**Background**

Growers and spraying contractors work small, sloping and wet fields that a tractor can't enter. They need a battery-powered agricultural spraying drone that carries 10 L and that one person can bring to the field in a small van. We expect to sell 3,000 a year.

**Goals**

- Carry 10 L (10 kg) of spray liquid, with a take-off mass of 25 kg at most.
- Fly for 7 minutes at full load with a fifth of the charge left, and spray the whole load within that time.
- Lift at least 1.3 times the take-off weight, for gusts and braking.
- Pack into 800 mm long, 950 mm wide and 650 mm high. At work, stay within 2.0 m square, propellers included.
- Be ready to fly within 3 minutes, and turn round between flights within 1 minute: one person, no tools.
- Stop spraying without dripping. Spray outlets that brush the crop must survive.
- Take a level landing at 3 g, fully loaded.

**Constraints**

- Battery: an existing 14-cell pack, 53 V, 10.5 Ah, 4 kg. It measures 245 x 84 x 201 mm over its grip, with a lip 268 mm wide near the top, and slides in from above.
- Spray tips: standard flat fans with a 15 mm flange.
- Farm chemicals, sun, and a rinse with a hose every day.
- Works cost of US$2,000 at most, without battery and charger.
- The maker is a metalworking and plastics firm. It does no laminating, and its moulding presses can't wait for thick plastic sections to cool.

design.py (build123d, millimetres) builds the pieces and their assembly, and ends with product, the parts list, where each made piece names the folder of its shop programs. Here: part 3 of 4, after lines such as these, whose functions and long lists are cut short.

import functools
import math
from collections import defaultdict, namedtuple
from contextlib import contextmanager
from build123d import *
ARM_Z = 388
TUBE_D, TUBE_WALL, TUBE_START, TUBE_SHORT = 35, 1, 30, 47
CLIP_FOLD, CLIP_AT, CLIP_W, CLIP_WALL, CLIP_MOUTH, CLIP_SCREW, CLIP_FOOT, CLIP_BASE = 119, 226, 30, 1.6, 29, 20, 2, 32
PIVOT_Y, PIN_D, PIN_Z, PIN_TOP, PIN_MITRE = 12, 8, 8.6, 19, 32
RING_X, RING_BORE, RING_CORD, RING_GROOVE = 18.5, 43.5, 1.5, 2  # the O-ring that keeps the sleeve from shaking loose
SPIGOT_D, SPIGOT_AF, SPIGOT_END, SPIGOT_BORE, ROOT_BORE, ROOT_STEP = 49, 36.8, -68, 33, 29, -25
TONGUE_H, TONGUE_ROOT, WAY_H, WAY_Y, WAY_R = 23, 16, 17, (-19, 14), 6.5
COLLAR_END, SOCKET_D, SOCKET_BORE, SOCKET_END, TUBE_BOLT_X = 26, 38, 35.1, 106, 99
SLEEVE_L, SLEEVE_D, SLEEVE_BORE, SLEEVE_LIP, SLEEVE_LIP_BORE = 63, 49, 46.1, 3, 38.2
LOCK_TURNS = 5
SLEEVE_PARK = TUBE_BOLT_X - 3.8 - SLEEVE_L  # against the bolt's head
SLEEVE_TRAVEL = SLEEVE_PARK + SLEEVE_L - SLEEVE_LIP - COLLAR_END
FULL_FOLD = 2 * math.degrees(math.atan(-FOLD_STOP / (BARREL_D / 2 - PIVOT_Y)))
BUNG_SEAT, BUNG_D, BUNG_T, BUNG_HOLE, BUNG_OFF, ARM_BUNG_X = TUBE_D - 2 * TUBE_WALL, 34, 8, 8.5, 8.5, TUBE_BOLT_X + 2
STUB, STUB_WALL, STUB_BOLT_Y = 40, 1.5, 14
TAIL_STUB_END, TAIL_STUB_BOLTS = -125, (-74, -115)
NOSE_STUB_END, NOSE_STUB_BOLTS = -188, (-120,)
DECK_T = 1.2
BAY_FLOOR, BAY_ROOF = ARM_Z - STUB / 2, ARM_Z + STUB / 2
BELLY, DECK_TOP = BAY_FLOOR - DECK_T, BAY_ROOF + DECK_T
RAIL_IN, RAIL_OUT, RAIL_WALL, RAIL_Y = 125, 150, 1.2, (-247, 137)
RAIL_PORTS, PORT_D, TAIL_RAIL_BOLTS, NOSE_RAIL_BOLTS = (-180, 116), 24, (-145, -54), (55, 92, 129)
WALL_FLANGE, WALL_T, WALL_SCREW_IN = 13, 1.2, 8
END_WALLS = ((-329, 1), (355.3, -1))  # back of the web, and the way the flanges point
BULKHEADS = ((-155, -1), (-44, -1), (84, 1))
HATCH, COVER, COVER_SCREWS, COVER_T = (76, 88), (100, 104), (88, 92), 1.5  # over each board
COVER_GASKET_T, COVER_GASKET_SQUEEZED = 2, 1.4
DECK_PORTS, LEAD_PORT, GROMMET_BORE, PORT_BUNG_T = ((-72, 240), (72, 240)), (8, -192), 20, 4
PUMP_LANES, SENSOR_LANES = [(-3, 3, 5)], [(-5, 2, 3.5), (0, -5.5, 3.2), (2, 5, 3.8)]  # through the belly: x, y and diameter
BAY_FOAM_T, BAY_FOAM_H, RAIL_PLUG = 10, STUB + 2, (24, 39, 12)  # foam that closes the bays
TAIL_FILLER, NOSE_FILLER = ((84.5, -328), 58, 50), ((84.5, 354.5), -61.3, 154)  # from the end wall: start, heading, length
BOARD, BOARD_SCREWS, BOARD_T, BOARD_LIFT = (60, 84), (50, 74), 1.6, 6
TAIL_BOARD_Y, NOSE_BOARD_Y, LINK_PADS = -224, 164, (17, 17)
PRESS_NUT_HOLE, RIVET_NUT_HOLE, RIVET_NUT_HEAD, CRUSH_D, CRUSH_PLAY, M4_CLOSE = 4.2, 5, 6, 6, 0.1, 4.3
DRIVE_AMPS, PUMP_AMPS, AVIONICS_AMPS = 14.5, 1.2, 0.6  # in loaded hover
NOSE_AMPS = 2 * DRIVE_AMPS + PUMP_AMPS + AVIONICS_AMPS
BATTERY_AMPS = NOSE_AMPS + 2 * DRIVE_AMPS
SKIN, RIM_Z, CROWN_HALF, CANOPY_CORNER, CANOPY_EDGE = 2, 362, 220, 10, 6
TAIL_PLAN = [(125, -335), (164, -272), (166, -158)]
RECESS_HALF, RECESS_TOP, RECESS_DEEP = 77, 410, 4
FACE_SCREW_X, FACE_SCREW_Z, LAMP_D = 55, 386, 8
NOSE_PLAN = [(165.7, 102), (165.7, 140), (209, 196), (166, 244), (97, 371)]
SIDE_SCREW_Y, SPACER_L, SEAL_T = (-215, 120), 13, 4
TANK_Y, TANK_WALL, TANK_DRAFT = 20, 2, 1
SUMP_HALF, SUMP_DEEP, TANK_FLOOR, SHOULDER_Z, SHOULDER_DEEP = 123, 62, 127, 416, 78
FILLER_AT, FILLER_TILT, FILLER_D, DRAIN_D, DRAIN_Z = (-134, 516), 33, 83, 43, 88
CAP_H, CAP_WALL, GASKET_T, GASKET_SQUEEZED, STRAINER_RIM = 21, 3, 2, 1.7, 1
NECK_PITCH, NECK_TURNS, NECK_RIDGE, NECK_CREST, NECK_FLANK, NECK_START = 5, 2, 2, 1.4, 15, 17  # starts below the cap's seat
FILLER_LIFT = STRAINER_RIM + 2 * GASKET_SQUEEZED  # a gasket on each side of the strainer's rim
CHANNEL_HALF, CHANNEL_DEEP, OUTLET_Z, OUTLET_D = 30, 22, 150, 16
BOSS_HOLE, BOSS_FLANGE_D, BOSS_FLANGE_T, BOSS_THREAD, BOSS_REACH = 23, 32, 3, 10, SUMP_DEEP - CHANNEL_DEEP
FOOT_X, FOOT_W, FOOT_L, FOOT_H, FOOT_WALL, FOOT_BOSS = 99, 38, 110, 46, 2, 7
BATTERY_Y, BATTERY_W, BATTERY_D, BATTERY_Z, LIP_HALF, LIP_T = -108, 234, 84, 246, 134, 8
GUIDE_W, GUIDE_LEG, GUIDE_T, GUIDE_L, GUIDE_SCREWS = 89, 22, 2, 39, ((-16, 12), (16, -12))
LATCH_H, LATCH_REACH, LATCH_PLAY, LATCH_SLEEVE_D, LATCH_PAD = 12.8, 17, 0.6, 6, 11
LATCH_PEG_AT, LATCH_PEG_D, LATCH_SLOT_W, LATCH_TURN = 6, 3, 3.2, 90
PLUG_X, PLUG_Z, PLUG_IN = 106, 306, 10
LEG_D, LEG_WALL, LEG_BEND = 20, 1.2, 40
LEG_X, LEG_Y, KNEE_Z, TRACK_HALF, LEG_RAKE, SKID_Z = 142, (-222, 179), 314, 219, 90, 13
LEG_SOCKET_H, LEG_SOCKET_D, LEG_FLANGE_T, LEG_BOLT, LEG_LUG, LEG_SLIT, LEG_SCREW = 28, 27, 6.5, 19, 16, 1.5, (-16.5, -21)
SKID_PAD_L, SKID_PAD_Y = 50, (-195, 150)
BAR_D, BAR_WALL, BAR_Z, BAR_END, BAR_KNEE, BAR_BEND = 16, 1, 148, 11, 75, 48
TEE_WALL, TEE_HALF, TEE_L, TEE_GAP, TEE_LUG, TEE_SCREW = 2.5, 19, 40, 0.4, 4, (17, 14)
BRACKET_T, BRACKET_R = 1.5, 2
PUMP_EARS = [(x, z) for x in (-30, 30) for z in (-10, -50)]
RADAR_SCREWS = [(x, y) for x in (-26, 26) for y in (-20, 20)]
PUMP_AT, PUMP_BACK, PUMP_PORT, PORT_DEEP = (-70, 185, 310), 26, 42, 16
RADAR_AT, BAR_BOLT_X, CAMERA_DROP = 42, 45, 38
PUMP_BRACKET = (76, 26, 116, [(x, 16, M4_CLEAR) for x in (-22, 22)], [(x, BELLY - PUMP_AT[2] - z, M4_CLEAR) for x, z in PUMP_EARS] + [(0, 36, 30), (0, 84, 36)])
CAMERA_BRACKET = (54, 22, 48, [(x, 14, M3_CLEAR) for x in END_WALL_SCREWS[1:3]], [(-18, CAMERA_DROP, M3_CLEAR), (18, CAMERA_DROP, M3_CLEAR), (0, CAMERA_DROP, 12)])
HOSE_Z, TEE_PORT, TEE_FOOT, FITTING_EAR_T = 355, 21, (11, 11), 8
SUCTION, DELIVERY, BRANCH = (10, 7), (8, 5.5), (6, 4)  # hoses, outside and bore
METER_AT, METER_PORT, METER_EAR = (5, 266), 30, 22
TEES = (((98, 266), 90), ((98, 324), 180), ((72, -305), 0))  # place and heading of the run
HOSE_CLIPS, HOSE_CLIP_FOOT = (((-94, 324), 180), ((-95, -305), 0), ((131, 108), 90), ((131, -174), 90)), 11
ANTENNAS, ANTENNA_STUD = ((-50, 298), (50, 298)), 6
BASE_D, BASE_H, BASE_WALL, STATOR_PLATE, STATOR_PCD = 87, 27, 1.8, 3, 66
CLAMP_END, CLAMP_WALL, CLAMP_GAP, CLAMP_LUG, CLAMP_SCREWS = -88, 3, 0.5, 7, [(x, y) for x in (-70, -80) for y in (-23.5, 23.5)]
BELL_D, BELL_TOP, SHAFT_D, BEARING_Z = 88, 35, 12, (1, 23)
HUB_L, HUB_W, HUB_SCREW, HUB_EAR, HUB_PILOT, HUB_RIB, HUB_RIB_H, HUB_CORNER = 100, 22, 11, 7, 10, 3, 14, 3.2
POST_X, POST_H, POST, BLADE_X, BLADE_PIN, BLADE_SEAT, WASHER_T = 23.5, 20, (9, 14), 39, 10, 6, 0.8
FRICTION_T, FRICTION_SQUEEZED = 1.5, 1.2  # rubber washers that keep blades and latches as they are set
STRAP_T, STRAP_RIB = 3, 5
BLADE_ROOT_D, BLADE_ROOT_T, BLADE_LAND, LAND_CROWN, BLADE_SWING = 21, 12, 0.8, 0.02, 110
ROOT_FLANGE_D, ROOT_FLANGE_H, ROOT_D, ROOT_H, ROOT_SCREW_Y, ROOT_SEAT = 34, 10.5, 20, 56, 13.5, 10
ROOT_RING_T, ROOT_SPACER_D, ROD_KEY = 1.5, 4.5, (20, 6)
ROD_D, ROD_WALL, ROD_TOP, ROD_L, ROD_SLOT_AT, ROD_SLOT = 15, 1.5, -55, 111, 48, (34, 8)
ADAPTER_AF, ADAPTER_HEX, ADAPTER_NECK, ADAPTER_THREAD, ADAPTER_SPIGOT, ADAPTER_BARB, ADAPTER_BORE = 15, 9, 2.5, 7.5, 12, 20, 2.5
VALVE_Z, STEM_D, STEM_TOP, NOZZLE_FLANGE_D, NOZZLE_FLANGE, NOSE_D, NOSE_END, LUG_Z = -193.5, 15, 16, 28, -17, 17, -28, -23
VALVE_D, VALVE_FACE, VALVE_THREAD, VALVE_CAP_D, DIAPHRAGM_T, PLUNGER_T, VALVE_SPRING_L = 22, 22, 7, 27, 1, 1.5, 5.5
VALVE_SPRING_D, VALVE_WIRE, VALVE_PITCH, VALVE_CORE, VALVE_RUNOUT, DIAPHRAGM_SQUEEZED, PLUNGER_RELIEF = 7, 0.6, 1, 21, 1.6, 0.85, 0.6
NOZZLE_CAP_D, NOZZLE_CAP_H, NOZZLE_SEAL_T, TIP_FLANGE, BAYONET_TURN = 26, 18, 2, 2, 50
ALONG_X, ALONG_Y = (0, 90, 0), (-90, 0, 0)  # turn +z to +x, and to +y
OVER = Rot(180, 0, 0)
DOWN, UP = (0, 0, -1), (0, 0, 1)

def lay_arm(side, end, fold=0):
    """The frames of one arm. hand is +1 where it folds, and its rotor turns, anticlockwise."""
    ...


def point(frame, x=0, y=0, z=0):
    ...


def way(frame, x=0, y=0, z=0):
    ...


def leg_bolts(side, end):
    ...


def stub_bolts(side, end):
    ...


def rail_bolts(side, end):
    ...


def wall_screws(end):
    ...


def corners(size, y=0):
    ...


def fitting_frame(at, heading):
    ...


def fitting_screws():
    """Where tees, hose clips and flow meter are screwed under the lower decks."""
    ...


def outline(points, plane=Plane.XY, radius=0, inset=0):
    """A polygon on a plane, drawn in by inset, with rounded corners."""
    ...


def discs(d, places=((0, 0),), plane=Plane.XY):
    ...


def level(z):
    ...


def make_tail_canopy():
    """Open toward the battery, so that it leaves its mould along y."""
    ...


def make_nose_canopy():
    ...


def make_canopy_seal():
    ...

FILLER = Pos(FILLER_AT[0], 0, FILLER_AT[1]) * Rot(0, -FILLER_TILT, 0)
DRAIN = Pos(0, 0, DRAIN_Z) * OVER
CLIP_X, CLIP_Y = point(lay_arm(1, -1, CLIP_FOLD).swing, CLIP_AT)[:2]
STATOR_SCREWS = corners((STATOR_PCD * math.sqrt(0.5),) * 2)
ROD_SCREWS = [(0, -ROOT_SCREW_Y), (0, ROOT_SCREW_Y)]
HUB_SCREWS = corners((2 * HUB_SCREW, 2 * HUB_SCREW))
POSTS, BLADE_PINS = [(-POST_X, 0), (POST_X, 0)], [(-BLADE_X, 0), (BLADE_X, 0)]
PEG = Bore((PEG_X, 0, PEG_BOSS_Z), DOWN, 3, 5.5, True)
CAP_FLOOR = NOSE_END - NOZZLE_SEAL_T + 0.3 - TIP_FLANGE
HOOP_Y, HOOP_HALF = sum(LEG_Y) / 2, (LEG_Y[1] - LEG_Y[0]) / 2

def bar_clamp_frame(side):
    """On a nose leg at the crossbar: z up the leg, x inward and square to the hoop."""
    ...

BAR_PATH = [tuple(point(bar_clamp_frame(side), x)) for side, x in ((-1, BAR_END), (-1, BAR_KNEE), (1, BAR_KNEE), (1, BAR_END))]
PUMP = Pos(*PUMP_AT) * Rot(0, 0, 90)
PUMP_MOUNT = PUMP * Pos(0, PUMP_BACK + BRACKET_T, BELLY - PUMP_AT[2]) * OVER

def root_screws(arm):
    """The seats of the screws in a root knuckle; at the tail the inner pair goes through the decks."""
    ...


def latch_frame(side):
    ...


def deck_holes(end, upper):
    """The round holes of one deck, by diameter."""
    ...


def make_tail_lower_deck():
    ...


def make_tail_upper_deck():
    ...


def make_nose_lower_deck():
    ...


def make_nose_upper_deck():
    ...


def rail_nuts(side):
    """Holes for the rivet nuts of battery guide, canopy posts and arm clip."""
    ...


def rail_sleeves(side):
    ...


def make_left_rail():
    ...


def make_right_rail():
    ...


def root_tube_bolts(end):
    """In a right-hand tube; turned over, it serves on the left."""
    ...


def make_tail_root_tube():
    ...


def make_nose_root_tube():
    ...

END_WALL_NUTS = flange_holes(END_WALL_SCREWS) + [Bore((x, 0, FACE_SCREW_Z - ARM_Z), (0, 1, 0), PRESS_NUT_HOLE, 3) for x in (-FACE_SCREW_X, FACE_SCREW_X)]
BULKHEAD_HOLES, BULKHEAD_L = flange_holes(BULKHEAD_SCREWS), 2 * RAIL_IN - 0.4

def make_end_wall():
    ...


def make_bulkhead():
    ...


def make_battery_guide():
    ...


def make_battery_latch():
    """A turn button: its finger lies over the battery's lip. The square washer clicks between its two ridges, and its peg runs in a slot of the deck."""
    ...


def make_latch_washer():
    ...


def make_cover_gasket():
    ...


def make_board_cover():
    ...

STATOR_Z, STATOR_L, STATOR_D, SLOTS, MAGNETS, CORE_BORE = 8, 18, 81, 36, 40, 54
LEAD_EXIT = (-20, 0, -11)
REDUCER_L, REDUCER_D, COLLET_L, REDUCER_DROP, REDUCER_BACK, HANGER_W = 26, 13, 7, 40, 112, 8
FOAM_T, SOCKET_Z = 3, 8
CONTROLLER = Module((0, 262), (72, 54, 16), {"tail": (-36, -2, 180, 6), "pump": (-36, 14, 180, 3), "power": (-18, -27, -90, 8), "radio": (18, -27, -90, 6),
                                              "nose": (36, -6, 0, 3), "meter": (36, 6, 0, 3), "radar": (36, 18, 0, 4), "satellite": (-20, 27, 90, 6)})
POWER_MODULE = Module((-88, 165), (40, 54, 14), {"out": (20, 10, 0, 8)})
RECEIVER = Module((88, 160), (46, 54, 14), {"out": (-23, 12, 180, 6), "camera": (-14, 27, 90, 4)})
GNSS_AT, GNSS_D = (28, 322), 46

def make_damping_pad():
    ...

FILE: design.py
def button_screw(d, length):
    r, high, key = 0.95 * d, 0.55 * d, {3: 2, 4: 2.5}[d]
    with BuildPart() as screw:
        revolve(outline([(0, -length), (0.38 * d, -length), (d / 2, 0.12 * d - length), (d / 2, 0), (r, 0), (r, 0.15 * high), (0.9 * r, 0.4 * high), (0.45 * r, high), (0, high)], Plane.XZ))
        with BuildSketch(level(high)):
            RegularPolygon(key / 2, 6, major_radius=False)
        extrude(amount=-0.6 * high, mode=Mode.SUBTRACT)
    return screw.part


def nut(d, flats, height, collar=0):
    with BuildPart() as piece:
        with BuildSketch():
            RegularPolygon(flats / 2, 6, major_radius=False)
        extrude(amount=height)
        if collar:
            extrude(discs(0.94 * flats, plane=level(height)), collar, taper=15)
        Cylinder(d / 2, 30, mode=Mode.SUBTRACT)
    return piece.part


def make_press_nut():
    with BuildPart() as piece:
        revolve(outline([(1.5, -0.9), (2.1, -0.9), (2.1, 0), (3.15, 0), (3.15, 1.5), (1.5, 1.5)], Plane.XZ))
    return piece.part


def make_sleeve_ring():
    with BuildPart() as piece:
        Torus((RING_BORE + RING_CORD) / 2, RING_CORD / 2)
    return piece.part


def make_rivet_nut():
    """As set, its head flush with the wall at z = 0."""
    r, fold = RIVET_NUT_HOLE / 2, -RAIL_WALL - 1
    with BuildPart() as piece:
        revolve(outline([(1.9, 0), (RIVET_NUT_HEAD / 2, 0), (r, r - RIVET_NUT_HEAD / 2), (r, -RAIL_WALL), (r + 0.8, -RAIL_WALL), (r + 0.8, fold), (r, fold), (r, -6.5),
                         (1.5, -6.5), (1.5, fold), (1.9, fold)], Plane.XZ))
    return piece.part


def make_canopy_post():
    with BuildPart() as post:
        with BuildSketch():
            RegularPolygon(2.75, 6, major_radius=False)
        extrude(amount=SPACER_L)
        extrude(discs(3), -6)
        extrude(discs(3, plane=level(SPACER_L)), -7, mode=Mode.SUBTRACT)
    return post.part


# ---------------------------------------------------------------- putting it together
# Torques: frame bolts 1.5 N m, tube clamps 0.4 N m. Latch bolts and rod screws are tightened on their spacers.

class AssemblyLine:
    """The assembly line: each copy's place and body, the joins, and the steps in their order."""

    def __init__(self):
        self.places, self.bodies = defaultdict(list), defaultdict(list, frame=[])
        self.order, self.joins, self.joints, self.stops, self.drives = [], [], [], [], []

    def place(self, piece, at, body="frame"):
        self.places[piece].append(at)
        self.bodies[body].append(f"{piece}-{len(self.places[piece])}")
        return self.bodies[body][-1]

    def step(self, names, come=None, travel=30, **words):
        self.order.append({"put": names, **({"from": list(come), "travel": travel} if come else {}), **words})

    def fit(self, piece, at, come=None, travel=30, body="frame", join=None, **words):
        name = self.place(piece, at, body)
        self.step([name], come, travel, **words)
        if join:
            self.joins.append([name, *join])
        return name

    def drive_in(self, piece, frames, travel=15, body="frame", join=None):
        """Screws, nuts and the like, each along its own z."""
        return [self.fit(piece, at, way(at, z=1), travel, body, join) for at in frames]

    @contextmanager
    def aside(self, group, come, travel, **words):
        main, self.order = self.order, []
        yield
        main.append({"group": group, "steps": self.order})
        self.order = main
        self.step(["@" + group], come, travel, **words)

    def joint(self, name, kind, on, frame, **words):
        """A joint along the frame's z that moves the body of the same name."""
        self.joints.append({"name": name, "type": kind, "on": on, "moves": name, "at": point(frame), "axis": way(frame, z=1), **words})

    def copies(self, piece, shape):
        return [at * shape for at in self.places[piece]]


ARMS = [lay_arm(1, -1, CLIP_FOLD), lay_arm(-1, -1, CLIP_FOLD), lay_arm(1, 1, 124.5), lay_arm(-1, 1, 119.5)]
# As parked, for each arm: the hub's turn from square, each blade's fold, the spray fan's turn from square to the flight path, and the heading of the ear clip
PARKED = [(-2.5, (94, 95.5), 15, 180), (-6, (92, 92), -15, 0), (-15, (93, 97), -15, 180), (16, (94, 94), -5, 20)]
HERE = Location()
TANK = Pos(0, TANK_Y, 0)
OUTLET = TANK * Pos(0, SUMP_DEEP - CHANNEL_DEEP, OUTLET_Z) * Rot(*ALONG_Y)
COUPLING = OUTLET * Pos(0, 0, BOSS_FLANGE_T)
ELBOW = COUPLING * Pos(0, 0, 15) * Rot(0, 0, 180)
PLUG = Pos(PLUG_X, BATTERY_Y - BATTERY_D / 2, PLUG_Z)
RADAR_MOUNT = Pos(0, BAR_PATH[1][1] + BAR_D / 2 + BRACKET_T, BAR_PATH[1][2] - RADAR_AT) * Rot(0, 0, 180)
RADARS = [RADAR_MOUNT * Pos(0, 0, RADAR_AT) * Rot(90, 0, 0), RADAR_MOUNT * Pos(0, RADAR_AT, 0) * OVER]
CAMERA_MOUNT = Pos(0, END_WALLS[1][0] - WALL_SCREW_IN + CAMERA_BRACKET[3][0][1], BELLY) * OVER
CAMERA = CAMERA_MOUNT * Pos(0, 0, CAMERA_DROP) * Rot(90, 0, 0)
LAMP = Pos(0, END_WALLS[0][0], FACE_SCREW_Z) * Rot(90, 0, 0)
PORT_BUNGS = ("Pump lead bung", "Sensor lead bung")


def facing(at, normal):
    return Plane(at, z_dir=normal).location


def fit_lower_deck(line, piece, end):
    with line.aside(piece.lower(), DOWN, 30):
        plate = line.fit(piece, Pos(0, 0, BELLY))
        line.drive_in("Press nut M3", [Pos(*at, BAY_FLOOR) for at in deck_holes(end, False)[PRESS_NUT_HOLE]], join=(plate, "press"))
    return plate


def build_frame(line):
    """Rails, walls and root tubes between the decks, with a power board in each bay."""
    lower = {-1: fit_lower_deck(line, "Tail lower deck", -1)}
    for side, piece in ((-1, "Left rail"), (1, "Right rail")):
        with line.aside(piece.lower(), UP, 50):
            name = line.fit(piece, HERE)
            for x, y in reversed(rail_sleeves(side)):  # pushed in on a setting bar
                line.fit("Rail sleeve", Pos(x, y, BAY_FLOOR + RAIL_WALL + CRUSH_PLAY / 2), (0, -1, 0), y - RAIL_Y[0] + 10, join=(name, "glue"))
            for y in RAIL_PORTS:
                line.fit("Rail grommet", facing((side * RAIL_IN, y, ARM_Z), (side, 0, 0)), (-side, 0, 0), 10, join=(name, "snap"))
            line.drive_in("Rivet nut", [facing(hole.at, hole.along) * OVER for hole in rail_nuts(side)], 10, join=(name, "stake"))
            for end, y, proud in zip((-1, 1), RAIL_Y, (1.5, RAIL_PLUG[2] - 0.8)):  # each reaches its root tube
                line.fit("Rail plug", Pos(side * (RAIL_IN + RAIL_OUT) / 2, y + end * proud, ARM_Z) * Rot(90 * end, 0, 0), (0, end, 0), 15, join=(name, "glue"))
    lower[1] = fit_lower_deck(line, "Nose lower deck", 1)
    for piece, walls, nuts in (("End wall", END_WALLS, END_WALL_NUTS), ("Bulkhead", BULKHEADS, BULKHEAD_HOLES)):
        for k, (y, toward) in enumerate(walls, 1):
            at = Pos(0, y, ARM_Z) * Rot(0, 0, 90 - 90 * toward)
            with line.aside(f"{piece.lower()} {k}", UP, 50):
                wall = line.fit(piece, at)
                line.drive_in("Press nut M3", [at * facing(hole.at, hole.along) * Pos(0, 0, WALL_T) for hole in nuts], 8, join=(wall, "press"))
    line.fit("Status lamp", LAMP, (0, 1, 0), 20, join=("End wall-1", "glue"))
    with line.aside("camera", DOWN, 30):
        line.fit("Camera bracket", CAMERA_MOUNT)
        line.drive_in("Camera", [CAMERA])
        line.drive_in("Cap screw M3x8", [CAMERA * Pos(x, 0, -BRACKET_T) * OVER for x, _, _ in CAMERA_BRACKET[4][:2]])
    for end, piece, y in ((-1, "Tail power board", TAIL_BOARD_Y), (1, "Nose power board", NOSE_BOARD_Y)):
        for x, wall_y in wall_screws(end):
            under_camera = wall_y > NOSE_BOARD_Y and abs(x) < CAMERA_BRACKET[0] / 2
            line.drive_in("Cap screw M3x8" if under_camera else "Cap screw M3x6", [Pos(x, wall_y, BELLY - BRACKET_T * under_camera) * OVER])
        for at in DECK_PORTS if end > 0 else [LEAD_PORT]:
            line.fit("Deck grommet", Pos(*at, BELLY), UP, 10, join=(lower[end], "snap"))
        feet = corners(BOARD_SCREWS, y)
        line.drive_in("Board spacer", [Pos(*at, BAY_FLOOR) for at in feet])
        line.fit(piece, Pos(0, y, BAY_FLOOR + BOARD_LIFT), UP, 50)
        line.drive_in("Cap screw M3x16", [Pos(*at, BAY_FLOOR + BOARD_LIFT + BOARD_T) for at in feet], 20)
        line.drive_in("Locknut M3", [Pos(*at, BELLY) * OVER for at in feet])
    # Meter and nose tees are pushed onto their short hoses and go on as one; all fittings unscrew from outside
    line.step([line.place("Flow meter", fitting_frame(METER_AT, 0)), *(line.place("Hose tee", fitting_frame(*at)) for at in TEES[:2])], DOWN)
    for piece, places in (("Hose tee", TEES[2:]), ("Hose clip", HOSE_CLIPS)):
        for at in places:
            line.fit(piece, fitting_frame(*at), DOWN)
    line.drive_in("Cap screw M3x16", [Pos(*at, HOSE_Z) * OVER for at in fitting_screws()[:len(TEES)]], 25)
    line.drive_in("Cap screw M3x12", [Pos(*at, BELLY - FITTING_EAR_T) * OVER for at in fitting_screws()[len(TEES):]], 25)
    for at in ANTENNAS:
        line.fit("Radio antenna", Pos(*at, BELLY), DOWN)
        line.drive_in("Thin nut M6", [Pos(*at, BAY_FLOOR)])
    line.fit("Pump bracket", PUMP_MOUNT, DOWN)
    line.drive_in("Cap screw M4x10", [PUMP_MOUNT * Pos(x, y, -DECK_T) * OVER for x, y, _ in PUMP_BRACKET[3]])
    line.drive_in("Locknut M4", [PUMP_MOUNT * Pos(x, y, BRACKET_T) for x, y, _ in PUMP_BRACKET[3]], 8)
    line.step([line.place("Pump", PUMP), line.place("Pump rotor", PUMP, "pump")], DOWN, 130)
    line.drive_in("Cap screw M4x8", [PUMP * Pos(x, PUMP_BACK + BRACKET_T, z) * Rot(*ALONG_Y) for x, z in PUMP_EARS])
    line.joint("pump", "hinge", "frame", PUMP * Pos(0, 0, -50))
    line.drives.append({"joint": "pump", "by": ["Pump-1", "Pump rotor-1"], "rated": 0.15, "peak": 0.3, "speed": 18000})
    for arm in ARMS:
        bay, lying = "Tail" if arm.end < 0 else "Nose", arm.root * (HERE if arm.side > 0 else OVER)
        with line.aside(arm.name + " root tube", UP, 50):
            tube = line.fit(bay + " root tube", lying)
            for at in reversed(root_tube_bolts(arm.end)):
                line.fit("Crush sleeve", lying * Pos(*at, STUB_WALL + (CRUSH_PLAY - STUB) / 2), way(lying, -1), 80, join=(tube, "glue"))
        (x, y), heading, length = TAIL_FILLER if arm.end < 0 else NOSE_FILLER
        strip = Pos(arm.side * x, y, ARM_Z) * Rot(0, 0, heading if arm.side > 0 else 180 - heading) * Pos(length / 2, BAY_FOAM_T / 2, 0) * Rot(90, 0, 0)
        line.fit(bay + " bay filler", strip, UP, 50, join=(lower[arm.end], "glue"))
    for end, piece, y in ((-1, "Tail upper deck", TAIL_BOARD_Y), (1, "Nose upper deck", NOSE_BOARD_Y)):
        with line.aside(piece.lower(), UP, 30):
            upper = line.fit(piece, Pos(0, 0, BAY_ROOF))
            line.drive_in("Press nut M3", [Pos(*at, BAY_ROOF) * OVER for at in corners(COVER_SCREWS, y)], join=(upper, "press"))
            for at in DECK_PORTS if end > 0 else []:
                line.fit("Deck grommet", Pos(*at, BAY_ROOF), UP, 10, join=(upper, "snap"))
        line.drive_in("Cap screw M3x6", [Pos(*at, DECK_TOP) for at in wall_screws(end)])
    for arm in ARMS:
        line.fit("Leg socket", leg_socket_frame(arm), DOWN)
        plain, legs = stub_bolts(arm.side, arm.end) + rail_bolts(arm.side, arm.end), leg_bolts(arm.side, arm.end)
        for bolt, places, under in (("Cap screw M4x50", plain, BELLY), ("Cap screw M4x55", legs, BELLY - LEG_FLANGE_T)):
            line.drive_in(bolt, [Pos(*at, DECK_TOP) for at in places], 60)
            line.drive_in("Locknut M4", [Pos(*at, under) * OVER for at in places])


def leg_socket_frame(arm):
    return Pos(arm.side * LEG_X, LEG_Y[arm.end > 0], BELLY) * Rot(0, 0, 90 - 90 * arm.side)


def build_landing_gear(line):
    for side in (1, -1):
        hoop = line.fit("Landing hoop", Pos(0, HOOP_Y, 0) * Rot(0, 0, 90 - 90 * side), DOWN, 35)
        for k, arm in enumerate(ARMS, 1):
            if arm.side == side:
                line.joins.append([f"Leg socket-{k}", hoop, "clamp"])
                line.drive_in("Cap screw M4x16", [leg_socket_frame(arm) * Pos(LEG_SCREW[0], LEG_LUG / 2 - 1, LEG_SCREW[1]) * Rot(*ALONG_Y)], 20)
        for y in SKID_PAD_Y:
            shoe = line.fit("Skid pad", Pos(side * TRACK_HALF, y, SKID_Z) * Rot(90, 0, 0), DOWN, join=(hoop, "snap"))
            line.joins.append([shoe, hoop, "glue"])
    line.fit("Crossbar", HERE, (0, 1, 0), 40)
    for hoop, side in (("Landing hoop-1", 1), ("Landing hoop-2", -1)):
        halves = [bar_clamp_frame(side) * Rot(turn * side, 0, 0) for turn in (90, -90)]
        for half in line.drive_in("Crossbar clamp", halves, 20):
            line.joins.append([half, hoop, "clamp"])
        for piece, half in zip(("Cap screw M3x14", "Locknut M3"), halves):
            line.drive_in(piece, [half * Pos(TEE_SCREW[0], y, TEE_LUG) for y in (-TEE_SCREW[1], TEE_SCREW[1])])
    with line.aside("radars", (0, 1, 0), 90):
        line.fit("Radar bracket", RADAR_MOUNT)
        for radar in RADARS:
            line.drive_in("Radar", [radar])
            line.drive_in("Cap screw M3x8", [radar * Pos(x, y, -BRACKET_T) * OVER for x, y in RADAR_SCREWS], 10)
    line.drive_in("Cap screw M3x22", [RADARS[0] * Pos(x, 0, 0) for x in (-BAR_BOLT_X, BAR_BOLT_X)], 30)
    line.drive_in("Locknut M3", [RADARS[0] * Pos(x, 0, -BRACKET_T - BAR_D) * OVER for x in (-BAR_BOLT_X, BAR_BOLT_X)])

def build_arm(line, arm):
    """The folding joint, the tube and the drive."""
    body, lock, rotor = arm.name + " arm", arm.name + " lock", arm.name + " rotor"
    fork, tongue, out = arm.root * arm.flip, arm.swing * arm.flip, way(arm.swing, 1)
    with line.aside(body, way(arm.root, 1), 40):
        knuckle = line.fit("Arm knuckle", tongue, body=body)
        line.fit("Sleeve ring", tongue * Pos(RING_X, 0, 0) * Rot(*ALONG_X), body=body, in_place="opened")
        cheeks = [tongue * Pos(0, PIVOT_Y, 0) * turn * Pos(0, 0, TONGUE_H / 2) for turn in (HERE, OVER)]
        line.drive_in("Pivot bush", cheeks, 10, body, (knuckle, "press"))
        washer, _ = line.drive_in("Hinge washer", cheeks, 10, body, (knuckle, "glue"))
        root = line.fit("Root knuckle", fork, way(arm.swing, -1), 60)
        line.drive_in("Pivot pin", [fork * Pos(0, PIVOT_Y, 0) * turn * Pos(0, 0, PIN_Z) for turn in (HERE, Rot(0, 180, 0))], 20, join=(root, "press"))
        sleeve = line.fit("Lock sleeve", arm.swing * Pos(SLEEVE_PARK, 0, 0), out, 80, lock)
        tube = line.fit("Tail arm tube" if arm.end < 0 else "Nose arm tube", tongue, out, 80, body, (knuckle, "glue"))
        bolt, = line.drive_in("Button screw M4x45", [arm.swing * Pos(TUBE_BOLT_X, 0, SOCKET_D / 2)], 50, body)
        line.drive_in("Locknut M4", [arm.swing * Pos(TUBE_BOLT_X, 0, -SOCKET_D / 2) * OVER * Rot(0, 0, 90)], 15, body)
        hanger = line.fit("Hose hanger", arm.swing * Pos(arm.reach - REDUCER_BACK - 10, 0, 0) * Plane.YZ.location, out, 90, body, (tube, "press"))
        at = reducer_frame(arm)
        reducer = [line.place("Hose reducer", at, body), line.place("Reducer collet", at * Pos(REDUCER_L / 2, 0, 0), body)]
        line.step(reducer, out)
        line.joins.append([reducer[0], hanger, "press"])
        line.fit("Cable bung", bung_frames(arm)[0], out, arm.reach, body, (tube, "press"))  # drawn in on the drive's lead
        base = line.fit("Motor base", arm.motor, way(arm.motor, z=-1), body=body)
        fixed = [line.place(piece, arm.motor, body) for piece in ("Motor stator", "Motor winding", "Motor carrier", "Speed controller")]
        turning = [line.place(piece, hub_frame(arm) * Pos(0, 0, -BELL_TOP), rotor) for piece in ("Motor magnets", "Motor bell")]
        for z in BEARING_Z:
            fixed.append(line.place("Bearing outer ring", arm.motor * Pos(0, 0, z), body))
            turning.append(line.place("Bearing inner ring", arm.motor * Pos(0, 0, z), rotor))
        line.step(fixed + turning, way(arm.motor, z=1), 50)
        line.drive_in("Cap screw M3x8", [arm.motor * Pos(*at, -STATOR_PLATE - 3) * OVER for at in STATOR_SCREWS], 35, body)
        cap = line.fit("Clamp cap", arm.motor, way(arm.motor, z=1), 40, body)
        line.drive_in("Button screw M3x6", [arm.motor * Pos(*PEG.at)], 10, body)
        line.drive_in("Cap screw M3x12", [arm.motor * Pos(*at, CLAMP_LUG - 2) for at in CLAMP_SCREWS], 15, body)
        line.joins += [[base, tube, "clamp"], [cap, tube, "clamp"]]
        line.fit("Cable bung", bung_frames(arm)[1], way(fork, -1), 15, join=(root, "press"))
    line.joins.append([root, f"{'Tail' if arm.end < 0 else 'Nose'} root tube-{1 + (arm.side < 0)}", "glue"])
    line.drive_in("Button screw M4x8", root_screws(arm))
    folded = 0 if arm.end < 0 else round(FULL_FOLD - arm.fold, 1)
    line.joint(body, "hinge", "frame", fork * Pos(0, PIVOT_Y, 0), range=[-arm.fold, folded], holds_by=[washer, root], **({"after": spread(1, arm.side)} if arm.end < 0 else {}))
    # The sleeve slides, then screws home on its thread for the last 10 mm
    line.joint(lock, "turn-slide", body, arm.swing * Pos(SLEEVE_PARK + SLEEVE_L - SLEEVE_LIP, 0, 0) * Rot(0, -90, 0),
               range={"slide": [0, SLEEVE_TRAVEL], "turn": [0, LOCK_TURNS * 360]}, after=spread(1, arm.side) | spread(arm.end, arm.side))
    line.joint(rotor, "hinge", body, arm.motor * Pos(0, 0, STATOR_Z) * arm.flip, after=spread(1, arm.side) | spread(arm.end, arm.side))
    line.stops += [{"joint": body, "at": -arm.fold, "between": [knuckle, root]},
                   {"joint": lock + ".slide", "at": SLEEVE_TRAVEL, "between": [sleeve, knuckle]}, {"joint": lock + ".slide", "at": 0, "between": [sleeve, bolt]}]
    line.drives.append({"joint": rotor, "by": [fixed[0], turning[0]], "rated": 2.4, "peak": 5, "speed": 21000})  # capped at 3,500 rpm


def bung_frames(arm):
    """In the tube, and in the root knuckle."""
    return arm.swing * arm.flip * Pos(ARM_BUNG_X, 0, 0) * Rot(*ALONG_X), arm.root * Pos(SPIGOT_END, 0, 0) * Rot(-90, 0, 0) * Rot(*ALONG_X)


def spread(end, side):
    return {arm.name + " arm": -arm.fold for arm in ARMS if (arm.end, arm.side) == (end, side)}


def hub_frame(arm):
    return arm.motor * Pos(0, 0, BELL_TOP) * Rot(0, 0, 90 + PARKED[ARMS.index(arm)][0])


def reducer_frame(arm):
    return arm.swing * Pos(arm.reach - REDUCER_BACK, 0, -REDUCER_DROP)


def nozzle_frame(arm, heading):
    x, y, _ = way(arm.swing, 1)
    return arm.motor * Rot(0, 0, heading - math.degrees(math.atan2(y, x)))


def build_nozzle(line, arm):
    body, down = arm.name + " arm", way(arm.motor, z=-1)
    _, _, fan, clip_heading = PARKED[ARMS.index(arm)]
    valve = nozzle_frame(arm, 90 + 90 * arm.side + fan + arm.hand * arm.fold) * Pos(0, 0, VALVE_Z)  # in flight the valves point inboard
    seat = valve * Pos(VALVE_FACE, 0, 0) * Rot(*ALONG_X)
    root = line.fit("Rod root", arm.motor * Pos(0, 0, -BASE_H), down, body=body)
    under = arm.motor * Pos(0, 0, -BASE_H) * OVER
    line.drive_in("Root spacer", [under * Pos(*at) for at in ROD_SCREWS], 15, body)
    line.drive_in("Root ring", [under * Pos(0, 0, ROOT_SEAT)], 50, body)
    line.drive_in("Cap screw M3x18", [under * Pos(*at, ROOT_SEAT + ROOT_RING_T) for at in ROD_SCREWS], 20, body)
    rod = line.fit("Drop rod", arm.motor * Pos(0, 0, ROD_TOP), down, 35, body, (root, "snap"))
    line.fit("Ear clip", nozzle_frame(arm, clip_heading) * Pos(0, 0, ROD_TOP - ROD_L + 2), down, 15, body, (rod, "crimp"))
    line.fit("Nozzle adapter", arm.motor * Pos(0, 0, ROD_TOP - ROD_L), down, 25, body, (rod, "press"))
    line.fit("Adapter seal", valve * Pos(0, 0, STEM_TOP - 0.25), down, 15, body)
    with line.aside(arm.name + " nozzle", down, 15):
        nozzle = line.fit("Nozzle body", valve, body=body)
        for piece, z in (("Valve diaphragm", 0), ("Valve plunger", DIAPHRAGM_SQUEEZED), ("Valve spring", DIAPHRAGM_SQUEEZED + PLUNGER_T), ("Valve cap", DIAPHRAGM_SQUEEZED)):
            line.drive_in(piece, [seat * Pos(0, 0, z)], 20, body)
    with line.aside(arm.name + " tip", down, 30, turn={"at": point(valve), "axis": way(valve, z=1), "angle": BAYONET_TURN}):
        line.fit("Nozzle cap", valve, body=body, join=(nozzle, "snap"))
        line.drive_in("Spray tip", [valve * Pos(0, 0, CAP_FLOOR) * Rot(0, 0, 90)], 30, body)
        line.drive_in("Nozzle seal", [valve * Pos(0, 0, CAP_FLOOR + TIP_FLANGE)], 20, body)


def build_propellers(line):
    """Folded blades lie over each other like shingles: the lower one of each pair goes on first."""
    def pin(arm, sense):
        return hub_frame(arm) * Rot(0, 0, 90 - 90 * sense) * Pos(BLADE_X, 0, BLADE_SEAT)

    for arm in ARMS:
        rotor, hub = arm.name + " rotor", hub_frame(arm)
        line.drive_in("Propeller hub", [hub], 30, rotor)
        line.drive_in("Cap screw M3x12", [hub * Pos(*at, HUB_EAR) for at in HUB_SCREWS], 25, rotor)
        line.drive_in("Blade washer", [pin(arm, 1), pin(arm, -1)], 25, rotor)
    for arm, parked in zip(ARMS, PARKED):
        rotor = arm.name + " rotor"
        for k, sense, fold in list(zip((1, 2), (1, -1), parked[1]))[::-arm.hand]:
            name, middle = f"{arm.name} blade {k}", pin(arm, sense) * Pos(0, 0, WASHER_T + BLADE_ROOT_T / 2)
            line.drive_in("CCW blade" if arm.hand > 0 else "CW blade", [middle * Rot(0, 0, sense * fold)], 30, name)
            washer, = line.drive_in("Friction washer", [pin(arm, sense) * Pos(0, 0, WASHER_T + BLADE_ROOT_T)], 15, name)
            line.joint(name, "hinge", rotor, middle * (HERE if sense > 0 else OVER), range=[-fold - BLADE_SWING, 0], holds_by=[washer, f"Propeller strap-{ARMS.index(arm) + 1}"],
                       after=spread(1, arm.side) | spread(arm.end, arm.side))
    for arm in ARMS:
        rotor, hub = arm.name + " rotor", hub_frame(arm)
        line.drive_in("Propeller strap", [hub * Pos(0, 0, POST_H)], 15, rotor)
        line.drive_in("Cap screw M4x12", [hub * Pos(*at, POST_H + STRAP_RIB) for at in POSTS], 15, rotor)


def build_avionics(line):
    for piece, at, pads in (("Flight controller", CONTROLLER.at, (-18, 18)), ("Power module", POWER_MODULE.at, (0,)), ("Receiver", RECEIVER.at, (0,)), ("Satellite antenna", GNSS_AT, (0,))):
        foam = line.drive_in("Damping pad", [Pos(at[0] + x, at[1], DECK_TOP) for x in pads], join=("Nose upper deck-1", "glue"))
        unit = line.fit(piece, Pos(*at, DECK_TOP + FOAM_T), UP)
        line.joins += [[unit, name, "glue"] for name in foam]
    for k, (piece, at) in enumerate(zip(PORT_BUNGS, DECK_PORTS), 2):
        line.fit(piece, Pos(*at, BELLY + (DECK_T - PORT_BUNG_T) / 2), DOWN, 10, join=(f"Deck grommet-{k}", "glue"))


def build_covers(line):
    for y in (TAIL_BOARD_Y, NOSE_BOARD_Y):
        line.fit("Cover gasket", Pos(0, y, DECK_TOP), UP)
        line.fit("Board cover", Pos(0, y, DECK_TOP + COVER_GASKET_SQUEEZED), UP)
        line.drive_in("Cap screw M3x6", [Pos(*at, DECK_TOP + COVER_GASKET_SQUEEZED + COVER_T) for at in corners(COVER_SCREWS, y)])
    line.fit("Canopy seal", Pos(0, NOSE_PLAN[0][1] + 2, DECK_TOP), UP, join=("Nose upper deck-1", "glue"))
    nose_face = [facing((x, END_WALLS[1][0], FACE_SCREW_Z), (0, 1, 0)) for x in (-FACE_SCREW_X, FACE_SCREW_X)]
    for piece, y, more in (("Tail canopy", SIDE_SCREW_Y[0], []), ("Nose canopy", SIDE_SCREW_Y[1], nose_face)):
        posts = [facing((side * RAIL_OUT, y, FACE_SCREW_Z), (side, 0, 0)) for side in (-1, 1)] + more
        line.drive_in("Canopy post", posts)
        line.fit(piece, HERE, UP, 110)
        line.drive_in("Button screw M3x6", [post * Pos(0, 0, SPACER_L + SKIN + 0.12) for post in posts], 8)
    line.drive_in("Button screw M3x6", [facing((x, TAIL_PLAN[0][1] + RECESS_DEEP, FACE_SCREW_Z), (0, -1, 0)) for x in (-FACE_SCREW_X, FACE_SCREW_X)])


def build_tank(line):
    for side, rail_name in ((-1, "Left rail-1"), (1, "Right rail-1")):
        line.fit("Tank pad", Pos(side * RAIL_IN, 0, BAY_ROOF) * Rot(0, 0, 90 - 90 * side) * Rot(90, 0, 0), UP, 40, join=(rail_name, "glue"))
    filler, drain = TANK * FILLER, TANK * DRAIN
    with line.aside("tank", UP, 400):
        tank = line.fit("Tank", TANK, body="tank")
        for x in (-FOOT_X, FOOT_X):
            line.fit("Tank foot", TANK * Pos(x, 0, TANK_FLOOR - 0.15), DOWN, 15, "tank", (tank, "weld"))
        boss, = line.drive_in("Outlet boss", [OUTLET], 80, "tank", (tank, "weld"))
        line.drive_in("Tank coupling", [COUPLING], 40, "tank")
        line.fit("Pick-up strainer", TANK * Pos(0, 0, DRAIN_Z - 1.2), DOWN, 70, "tank", (boss, "press"))
        line.drive_in("Drain gasket", [drain], 10, "drain cap")
        line.drive_in("Filler gasket", [filler], 10, "tank")
        line.drive_in("Strainer", [filler * Pos(0, 0, GASKET_SQUEEZED)], 40, "tank")
        line.drive_in("Filler gasket", [filler * Pos(0, 0, FILLER_LIFT - GASKET_SQUEEZED)], 10, "filler cap")
        for piece, neck, lift in (("Drain cap", drain, GASKET_SQUEEZED), ("Filler cap", filler, FILLER_LIFT)):
            seat = neck * Pos(0, 0, lift)
            cap = line.fit(piece, seat, way(neck, z=1), 20, piece.lower(), lead=NECK_PITCH)
            line.order[-1]["at"] = point(neck)
        line.drive_in("Vent valve", [seat], 15, "filler cap", (cap, "snap"))
    line.drive_in("Coupling elbow", [ELBOW], 20, "coupling")
    # The elbow latches in the tank's socket and hangs on its hose when out
    line.joint("coupling", "slide", "frame", ELBOW, range=[0, 12], comes_out=True)
    line.joint("tank", "slide", "frame", TANK * Pos(0, 0, ARM_Z), range=[0, 390], comes_out=True, holds_by="hand", after={"coupling": 12})  # its weight seats it
    for name, neck in (("filler cap", filler), ("drain cap", drain)):
        line.joint(name, "screw", "tank", neck, pitch=NECK_PITCH, range=[0, 900], comes_out=True)


def build_battery(line):
    for side in (-1, 1):
        guide = Pos(side * RAIL_IN, BATTERY_Y, ARM_Z) * Rot(0, 0, side * 90)
        line.fit("Battery guide", guide, (-side, 0, 0))
        line.drive_in("Button screw M3x8", [guide * Pos(x, GUIDE_T, z) * Rot(*ALONG_Y) for x, z in GUIDE_SCREWS])
    line.fit("Battery", Pos(0, BATTERY_Y, 0), UP, 330, "battery")
    latches = {}
    for side, name in ((1, "right latch"), (-1, "left latch")):
        at = latch_frame(side) * Pos(0, 0, DECK_TOP)
        line.fit("Latch sleeve", at, UP)
        latch = line.fit("Battery latch", at, UP, body=name)
        washer = line.fit("Latch washer", at * Pos(0, 0, LATCH_H), UP)
        line.fit("Wide washer M4", at * Pos(0, 0, LATCH_H + FRICTION_SQUEEZED), UP, join=(washer, "glue"))
        line.fit("Cap screw M4x65", at * Pos(0, 0, LATCH_H + FRICTION_SQUEEZED + 1), UP, 70)
        line.drive_in("Locknut M4", [Pos(side * LEG_X, BATTERY_Y, BELLY) * OVER])
        line.joint(name, "hinge", "frame", at, range=[0, LATCH_TURN], holds_by=[washer, latch])
        line.stops += [{"joint": name, "at": turn, "between": [latch, "Tail upper deck-1"]} for turn in (0, LATCH_TURN)]
        latches[name] = LATCH_TURN
    line.step([line.place(piece, PLUG, "plug") for piece in ("Battery plug", "Plug boot")], (0, -1, 0), 14)
    # The plug sits in the battery and hangs on its lead when out
    line.joint("plug", "slide", "frame", PLUG * Rot(90, 0, 0), range=[0, 12], comes_out=True)
    line.joint("battery", "slide", "frame", Pos(0, BATTERY_Y, ARM_Z), range=[0, 230], comes_out=True, holds_by="hand", after={"plug": 12, **latches})


def build():
    line = AssemblyLine()
    build_frame(line)
    build_landing_gear(line)
    for side in (1, -1):
        clip = Pos(side * CLIP_X, CLIP_Y, ARM_Z) * Rot(0, 0, 90 - 90 * side) * Rot(90, 0, 0)
        line.fit("Arm clip", clip, (side, 0, 0))
        line.drive_in("Cap screw M3x8", [facing((side * (RAIL_OUT + CLIP_FOOT), CLIP_Y + y, ARM_Z), (side, 0, 0)) for y in (-CLIP_SCREW, CLIP_SCREW)])
    for arm in ARMS:
        build_arm(line, arm)
    build_avionics(line)
    for arm in ARMS:
        build_nozzle(line, arm)
    build_covers(line)
    build_tank(line)
    build_battery(line)
    build_propellers(line)
    return line


# ---------------------------------------------------------------- cables and hoses
# VBAT  53 V (60.9 full), 60 A in hover, 125 A for seconds at 95 N a rotor: battery (150 A fuse, switch) - 150 A plug -
#       battery lead (AWG6, 91 A lasting) - tail board - power link (AWG8, 68 A lasting; 31 A in hover, 63 at full thrust) - nose board
#       each motor: the 80 A controller in its base, which limits its own current and caps the rotor at 3,500 rpm, by its drive lead (AWG12) from J2 or J3; command from J4 or J5.
#       The rotors have no fuses of their own, since a quadcopter falls if one opens.
#       pump: its own driver, by the pump lead from nose J7 behind 5 A; power module from nose J8 behind 2 A
# +5V   power module, 3 A, 0.8 A drawn: flight controller, and from it satellite antenna, flow meter and status lamp
# +12V  power module, 3 A, 1.4 A drawn on two pins: through the flight controller to receiver (0.65 A), camera (0.35 A) and radars (0.4 A)
# No brakes, encoders or stop button: disarming stops the motors, and the battery plug isolates them.

BOARDS = {-1: "Tail power board-1", 1: "Nose power board-1"}
MODULES = {"Flight controller-1": CONTROLLER, "Power module-1": POWER_MODULE, "Receiver-1": RECEIVER}
LANE_X, HOSE_TIE_X, AVIONICS_Z = 133, 155, DECK_TOP + FOAM_T + SOCKET_Z


def end_on(copy, by, frame, at, out, **words):
    return {"on": copy, "by": by, "at": point(frame, *at), "out": way(frame, *out), **words}


def on_board(end, ref, **words):
    return {"board": BOARDS[end], "ref": ref, **words}


def socket(name, copy="Flight controller-1"):
    x, y, heading, pins = MODULES[copy].sockets[name]
    mouth = Pos(*MODULES[copy].at, AVIONICS_Z) * Pos(x, y, 0) * Rot(0, 0, heading)
    return end_on(copy, f"JST GH {pins}", mouth, (0, 0, 0), (1, 0, 0), row=way(mouth, y=1), keyed="label")


def hold(how, copy, frame, at=(0, 0, 0), along=(1, 0, 0)):
    return {how: copy, "at": point(frame, *at), "along": way(frame, *along)}


def supply_pair(gauge, amps, a="a", b="b", net="VBAT"):
    return [["GND", a + ".1", b + ".1", f"AWG{gauge} silicone black", round(amps, 1)], [net, a + ".2", b + ".2", f"AWG{gauge} silicone red", round(amps, 1)]]


def cores(nets, amps=0.4):
    """Pin for pin: net, both pins, colour and amps; amps is for each pin of 12 V and ground."""
    signals = iter(("white", "yellow", "green", "blue"))
    supplies = {"GND": ("black", amps), "+5V": ("red", 0.4), "+12V": ("orange", amps)}
    return [[net, str(pin), str(pin), *(supplies.get(net) or (next(signals), 0.01))] for pin, net in enumerate(nets.split(), 1)]


def signal_wires(nets, load=0.4):
    return [[net, f"a.{pin}", f"b.{pin}", "AWG26 silicone " + colour, amps] for net, pin, _, colour, amps in cores(nets, load)]


def lead(name, after, a, via, b, cover=None, holds=None, **conductors):
    """A harness without branches."""
    run = ["a", *via, "b"]
    return {"name": name, **({"after": after} if after else {}), "ends": {"a": a, "b": b}, "holds": holds or {},
            "runs": [{"via": run, "cover": cover} if cover else run], **conductors}


def jacketed(kind, d, nets=""):
    return [{"kind": kind, "d": d, "from": "a", "to": "b", **({"cores": cores(nets)} if nets else {})}]


def rail_seals(side, d):
    """A bundle of diameter d, sealed into both grommets of a rail."""
    return {name: {"by": "glue", "on": f"Rail grommet-{k + side}", "at": [side * RAIL_IN, y, ARM_Z - 8.5 + d / 2], "along": [side, toward, 0]}
            for k, name, y, toward in zip((2, 3), ("tail", "nose"), RAIL_PORTS, (1, -1))}


def through_rail(side):
    return ["tail", 303, [side * LANE_X, RAIL_PORTS[0] + 24, ARM_Z - 4], [side * LANE_X, RAIL_PORTS[1] - 24, ARM_Z - 4], "nose"]


def through_port(side, x, y, *heights):
    """A lane of a deck port, off its middle by x and y."""
    return [[DECK_PORTS[side > 0][0] + x, DECK_PORTS[side > 0][1] + y, z] for z in heights]


def port_hold(side, lane):
    """Where a lead is gripped in the bung of a belly port."""
    x, y, _ = (PUMP_LANES, SENSOR_LANES)[side > 0][lane]
    copy = PORT_BUNGS[side > 0] + "-1"
    return {"by": copy, "at": through_port(side, x, y, BELLY + DECK_T / 2)[0], "along": UP, "after": copy}


def drive_lead(k, arm):
    """Drawn through the arm on the bench as the drive goes on; its plugs then pass through the root tube with the arm."""
    (in_arm, in_root), eye, mounted = bung_frames(arm), (0, BUNG_OFF, BUNG_T / 2), f"@{arm.name} arm"
    inner_end, (tube, hinge, root, power, signal) = (TAIL_STUB_END, (256, 175, 63, 52, 90)) if arm.end < 0 else (NOSE_STUB_END, (220, 175, 126, 85, 115))
    return {"name": f"{arm.name} drive lead", "after": f"Speed controller-{k}",
            "ends": {"drive": end_on(f"Speed controller-{k}", "lead", arm.motor, LEAD_EXIT, (-1, 0, 0)),
                     "power": on_board(arm.end, "J2" if arm.side > 0 else "J3", after=mounted, keyed="reach"),
                     "signal": on_board(arm.end, "J4" if arm.side > 0 else "J5", after=mounted, keyed="reach")},
            "holds": {"arm": hold("by", f"Cable bung-{2 * k - 1}", in_arm, eye, UP),
                      "root": hold("by", f"Cable bung-{2 * k}", in_root, eye, UP) | {"after": f"Cable bung-{2 * k}"},
                      "fork": {"at": point(arm.root, inner_end), "along": way(arm.root, 1)}},
            "runs": [{"via": ["drive", tube, "arm", hinge, point(arm.root * arm.flip, 0, PIVOT_Y - 3), "root", root, "fork"],
                      "cover": "braid"}, ["fork", power, "power"], {"via": ["fork", signal, [arm.side * 40, (TAIL_BOARD_Y - 2, NOSE_BOARD_Y + 11)[arm.end > 0], ARM_Z + 12], "signal"], "cover": "twisted"}],
            "wires": supply_pair(12, DRIVE_AMPS, "drive", "power")
            + [["PWM_R" if arm.side > 0 else "PWM_L", "drive.3", "signal.1", "AWG26 silicone white", 0.01], ["GND", "drive.4", "signal.2", "AWG26 silicone black", 0.01]]}


def power_leads():
    fitted, foot = "Satellite antenna-1", Pos(*POWER_MODULE.at, AVIONICS_Z)
    return [
        *(drive_lead(k, arm) for k, arm in enumerate(ARMS, 1)),
        # Sealed into its grommet. The battery maker's own two-pole 150 A plug
        lead("battery lead", "Tail power board-1", on_board(-1, "J1", out=DOWN, fitted_in_place=True), [8.2, "grommet", 156, [*LEAD_PORT, 335], [22, -175, PLUG_Z - 16]],
             end_on("Battery-1", "XT90", PLUG, (-31, -13, 0), (-1, 0, 0), drawn="Plug boot-1", amps=150, mm2=16), "braid",
             {"grommet": {"by": "glue", "on": "Deck grommet-1", "at": [*LEAD_PORT, BELLY - 1], "along": DOWN}}, wires=supply_pair(6, BATTERY_AMPS)),
        lead("power link", "Nose root tube-2", on_board(-1, "J7", out=UP, fitted_in_place=True), [134, [40, -207, 398], *through_rail(1), 93], on_board(1, "J1", fitted_in_place=True),
             holds=rail_seals(1, 12.4), wires=supply_pair(8, NOSE_AMPS)),
        lead("power module lead", fitted, end_on("Power module-1", "lead", foot, (0, 27, 0), (0, 1, 0)), [180, [-80, 225, 426], *through_port(-1, 2, -5, 409), [-45, 250, 392], [0, 245, 385]],
             on_board(1, "J8", keyed="label"), "twisted", wires=supply_pair(22, AVIONICS_AMPS, net="AVIONICS")),
        {"name": "pump lead", "after": fitted,
         "ends": {"pump": end_on("Pump-1", "lead", PUMP, (22, 0, -60), (1, 0, 0)), "power": on_board(1, "J7", keyed="label"), "signal": socket("pump")},
         "holds": {"fork": port_hold(-1, 0)},
         "runs": [{"via": ["pump", 145, [-80, 236, 268], [-86, 243, 320], "fork"], "cover": "sleeve"}, ["fork", 95, [-55, 240, 384], [-20, 236, 380], "power"],
                  ["fork", 110, *through_port(-1, -2, 6, 412), [-62, 272, 426], "signal"]],
         "wires": supply_pair(20, PUMP_AMPS, "pump", "power", "PUMP")
         + [["PUMP_PWM", "pump.3", "signal.1", "AWG26 silicone white", 0.01], ["GND", "pump.4", "signal.3", "AWG26 silicone black", 0.01]]}]


def signal_leads():
    fitted, covered, leg = "Satellite antenna-1", "Canopy seal-1", bar_clamp_frame(1)
    receiver, bus = Pos(*RECEIVER.at, AVIONICS_Z), "+12V CAN_H CAN_L GND"
    ties = {"bar": hold("tie", "Crossbar-1", leg, (TEE_L + 12, -BAR_D / 2 - 2, 0)),
            **{name: hold("tie", "Landing hoop-1", leg, (0, -LEG_D / 2 - 2, z), UP) for name, z in (("low", 50), ("high", 150))}}
    return [
        lead("tail signals", fitted, on_board(-1, "J6", fitted_in_place=True),
             [130, [-35, -206, 400], *through_rail(-1), 200, [-88, 150, 402], [-84, 215, 398], *through_port(-1, -5, -1, 409), [-62, 256, 424]],
             socket("tail"), "braid", rail_seals(-1, 4), wires=signal_wires("PWM_L GND +5V LAMP GND PWM_R")),
        lead("nose signals", fitted, on_board(1, "J6"), [150, [12, 190, 400], [55, 228, 397], *through_port(1, -6, -3, 409), [56, 252, 423]], socket("nose"), "twisted",
             wires=signal_wires("PWM_L GND PWM_R")),
        lead("lamp lead", "Nose root tube-2", end_on("Status lamp-1", "lead", LAMP, (0, 0, -12), DOWN), [75, [-6, -272, 399]], on_board(-1, "J8"), "twisted", wires=signal_wires("+5V LAMP GND")),
        lead("controller supply", covered, socket("out", "Power module-1"), [90, [-28, 190, 424]], socket("power"), "braid", wires=signal_wires("+5V +5V +12V +12V VOLTS GND GND GND", 0.75)),
        lead("receiver lead", covered, socket("out", "Receiver-1"), [90, [28, 188, 424]], socket("radio"), "twisted", wires=signal_wires("+12V +12V SBUS TELEMETRY GND GND", 0.5)),
        lead("satellite lead", fitted, end_on("Satellite antenna-1", "lead", Pos(*GNSS_AT, AVIONICS_Z), (-GNSS_D / 2, 0, 0), (-1, 0, 0)), [46], socket("satellite"), "braid",
             wires=signal_wires("+5V TX RX SCL SDA GND")),
        lead("flow meter lead", fitted, end_on("Flow meter-1", "lead", fitting_frame(METER_AT, -45), (17, 0, -9), (1, 0, 0)),
             [72, [48, 239, 343], "port", 92, *through_port(1, -5, 3, 410), [56, 264, 425]], socket("meter"), "sleeve", {"port": port_hold(1, 0)}, wires=signal_wires("+5V PULSE GND")),
        lead("camera lead", fitted, end_on("Camera-1", "lead", CAMERA, (0, 0, 0), DOWN), [180, [25, 305, 330], [64, 254, 332], "port", 88, *through_port(1, 0, -6, 408), [73, 215, 425]],
             socket("camera", "Receiver-1"), holds={"port": port_hold(1, 1)}, cables=jacketed("4x0.08 cable", 3.2, "+12V VIDEO LAMPS GND")),
        lead("radar lead", fitted, end_on("Radar-1", "lead", RADARS[0], (-34, 0, 8), (-1, 0, 0)),
             [104, "bar", 84, point(leg, 14, -19, 14), "low", 101, "high", 125, [105, 222, 335], "port", 110, *through_port(1, 1, 6, 410), [64, 274, 428]], socket("radar"),
             holds=ties | {"port": port_hold(1, 2)}, cables=jacketed("4x0.14 twisted pair cable", 3.8, bus)),
        lead("terrain radar lead", fitted, end_on("Radar-2", "lead", RADARS[1], (34, 0, 8), (1, 0, 0)), [150, [-85, 195, 86], [-100, 222, 113]],
             end_on("Radar-1", "M8 4", RADARS[0], (34, 0, 8), (1, 0, 0)), cables=jacketed("4x0.14 twisted pair cable", 3.8, bus)),
        *(lead(f"antenna lead {k}", fitted, end_on(f"Radio antenna-{k}", "lead", Pos(*at, BELLY), (0, 0, 8), UP),
               [length, [at[0] + 14, at[1] - 14, 393], *through_port(1, 6, lane, 409), [RECEIVER.at[0] + x - 5, 222, 428]],
               end_on("Receiver-1", "U.FL", receiver, (x, 22, RECEIVER.size[2] - SOCKET_Z), UP, exit=[0, 1, 0], keyed="either way"), cables=jacketed("coax RG178", 1.8))
          for k, at, lane, x, length in zip((1, 2), ANTENNAS, (-3, 2), (2, 15), (230, 172)))]


def hose(name, size, a, via, b, holds=None, after=None):
    return lead(name, after, a, via, b, holds=holds, cables=[{"kind": f"clear PU hose {size[0]}x{size[1]}", "d": size[0], "finish": "clear", "from": "a", "to": "b"}])


def tee_port(k, turn):
    return end_on(f"Hose tee-{k}", "fitting", fitting_frame(*TEES[k - 1]) * Rot(0, 0, turn), (TEE_PORT, 0, 0), (1, 0, 0))


def hose_clips(*numbers):
    return {f"clip {k}": hold("by", f"Hose clip-{k}", fitting_frame(*HOSE_CLIPS[k - 1])) for k in numbers}


def hoses():
    """Pick-up strainer and coupling, pump, flow meter, three tees; then a loop under each hinge, a reducer, and down inside the drop rod."""
    meter = fitting_frame(METER_AT, 0)
    pump_in, pump_out = (end_on("Pump-1", "fitting", PUMP, (side * (PUMP_PORT - PORT_DEEP), 0, 0), (side, 0, 0)) for side in (-1, 1))
    meter_in, meter_out = (end_on("Flow meter-1", "fitting", meter, (side * METER_PORT, 0, 0), (side, 0, 0)) for side in (-1, 1))
    lines = [hose("suction hose", SUCTION, end_on("Coupling elbow-1", "fitting", ELBOW, (0, 20, 9), (0, 1, 0)), [211, [-20, 94, 230], [-60, 102, 288]], pump_in),
             hose("pump hose", DELIVERY, pump_out, [111, [-66, 260, 335]], meter_in),
             hose("meter hose", DELIVERY, meter_out, [42], tee_port(1, 90), after="Flow meter-1"),
             hose("nose hose", DELIVERY, tee_port(1, 0), [16], tee_port(2, 90), after="Flow meter-1"),
             hose("tail hose", DELIVERY, tee_port(1, 180), [146, [104, 178, HOSE_Z], "clip 3", 283, "clip 4", 132, [108, -222, HOSE_Z]], tee_port(3, 90), hose_clips(3, 4))]
    # For each arm: its tee and port, the clip that it passes, and its loop's length and depth under the pivot
    feeds = ((3, 0, (), 275, 64), (3, 180, (2,), 266, 36), (2, 180, (), 345, 48), (2, 0, (1,), 371, 48))
    for k, (arm, (tee, port, clips, loop, sag)) in enumerate(zip(ARMS, feeds), 1):
        across, along = (148, 100) if arm.end < 0 else (173, 65)
        holds = hose_clips(*clips) | {"tie": hold("tie", f"{'Tail' if arm.end < 0 else 'Nose'} arm tube-{2 - k % 2}", arm.swing, (HOSE_TIE_X, 0, -(TUBE_D + DELIVERY[0]) / 2))}
        via = [stop for clip in clips for stop in (across, f"clip {clip}")] + [loop, point(arm.root, -40, 0, -sag), point(arm.swing, 45, 12 * arm.hand * (arm.end < 0), -52), point(arm.swing, 100, 0, -42), "tie", along]
        lines += [hose(arm.name + " hose", DELIVERY, tee_port(tee, port), via, end_on(f"Hose reducer-{k}", "fitting", reducer_frame(arm), (-REDUCER_L / 2, 0, 0), (-1, 0, 0)), holds),
                  hose(arm.name + " nozzle hose", BRANCH, end_on(f"Reducer collet-{k}", "fitting", reducer_frame(arm), (REDUCER_L / 2 + COLLET_L, 0, 0), (1, 0, 0), after=f"@{arm.name} nozzle"),
                       [162, point(arm.motor, -48, 0, -56), point(arm.motor, -ROD_D / 2, 0, ROD_TOP - ROD_SLOT_AT)],
                       end_on(f"Nozzle adapter-{k}", "fitting", arm.motor, (0, 0, ROD_TOP - ROD_L + ADAPTER_BARB), UP), after=f"Ear clip-{k}")]
    return lines


# ---------------------------------------------------------------- the product

BLUE, BLACK, BLACK_PLASTIC = "#0a78dc plastic", "#1b1b1d paint", "#1b1b1d plastic"
ANODISED = "#161618 paint"
DRIVE = "brushless outrunner motor 8118, 100 rpm/V, on two sealed 6901 ball bearings, with potted 80 A 14S speed controller"
PUMP_UNIT = "self-priming brushless diaphragm pump with motor and driver, 14S, 60 W, 5 L/min, bypass at 4 bar, push-in ports 10 and 8 mm"
MAIN_PLUG = "angled anti-spark battery plug, 100 V 150 A"
REDUCER = "push-in reducer 8 to 6 mm, acetal"


def made(folder, material, finish, **words):
    return {"folder": folder, "material": material, "finish": finish, **words}


def bought(name, finish, grams, **words):
    return {"bought": name, "finish": finish, "grams": grams, **words}


def thread(male, d, pitch, start, along, length):
    return {"male": male, "d": d, "pitch": pitch, "from": list(start), "to": list(Vector(*start) + Vector(*along) * length)}


def tapped(d, places, z, depth):
    return [thread(False, d, {3: 0.5, 4: 0.7}[d], (x, y, z), UP, depth) for x, y in places]


def show():
    def each(part, value):
        return {f"{arm.name} {part}": value for arm in ARMS}

    blades = {f"{arm.name} blade {k}": -fold for arm, parked in zip(ARMS, PARKED) for k, fold in enumerate(parked[1], 1)}
    return [{"move": spread(1, 1) | spread(1, -1), "seconds": 1},
            {"move": spread(-1, 1) | spread(-1, -1), "seconds": 1},
            {"move": each("lock.slide", SLEEVE_TRAVEL) | each("lock.turn", LOCK_TURNS * 360) | blades, "seconds": 1.6},
            {"move": each("rotor", 720) | {"pump": 720}, "seconds": 2.4, "steady": True}]


def spec():
    """Each arm carries 95 N of thrust."""
    return {"grams": 13500, "size": [None, 720, 570], "volts": 53, "watts": round(53 * BATTERY_AMPS, -2),
            "loads": [{"on": f"Motor base-{k}", "newtons": 95, "way": UP, "at": point(arm.motor)} for k, arm in enumerate(ARMS, 1)] + [{"in": "Nozzle body-1", "bar": 4}],
            "flows": [{"of": "water", "bar": 0.05, "in": point(TANK * FILLER, z=-45), "out": point(ELBOW, 0, 18, 9), "bore": 6}]}


if __name__ == "__main__":
    line = build()
    assembly = Compound(children=[
        *line.copies("Tail canopy", make_tail_canopy()),  # Tail canopy
        *line.copies("Nose canopy", make_nose_canopy()),  # Nose canopy
        *line.copies("Canopy seal", make_canopy_seal()),  # Canopy seal
        *line.copies("Damping pad", make_damping_pad()),  # Damping pad
        *line.copies("Tail lower deck", make_tail_lower_deck()),  # Tail lower deck
        *line.copies("Tail upper deck", make_tail_upper_deck()),  # Tail upper deck
        *line.copies("Nose lower deck", make_nose_lower_deck()),  # Nose lower deck
        *line.copies("Nose upper deck", make_nose_upper_deck()),  # Nose upper deck
        *line.copies("Left rail", make_left_rail()),  # Left rail
        *line.copies("Right rail", make_right_rail()),  # Right rail
        *line.copies("End wall", make_end_wall()),  # End wall
        *line.copies("Bulkhead", make_bulkhead()),  # Bulkhead
        *line.copies("Battery guide", make_battery_guide()),  # Battery guide
        *line.copies("Tail root tube", make_tail_root_tube()),  # Tail root tube
        *line.copies("Nose root tube", make_nose_root_tube()),  # Nose root tube
        *line.copies("Battery latch", make_battery_latch()),  # Battery latch
        *line.copies("Latch washer", make_latch_washer()),  # Latch washer
        *line.copies("Board cover", make_board_cover()),  # Board cover
        *line.copies("Cover gasket", make_cover_gasket()),  # Cover gasket
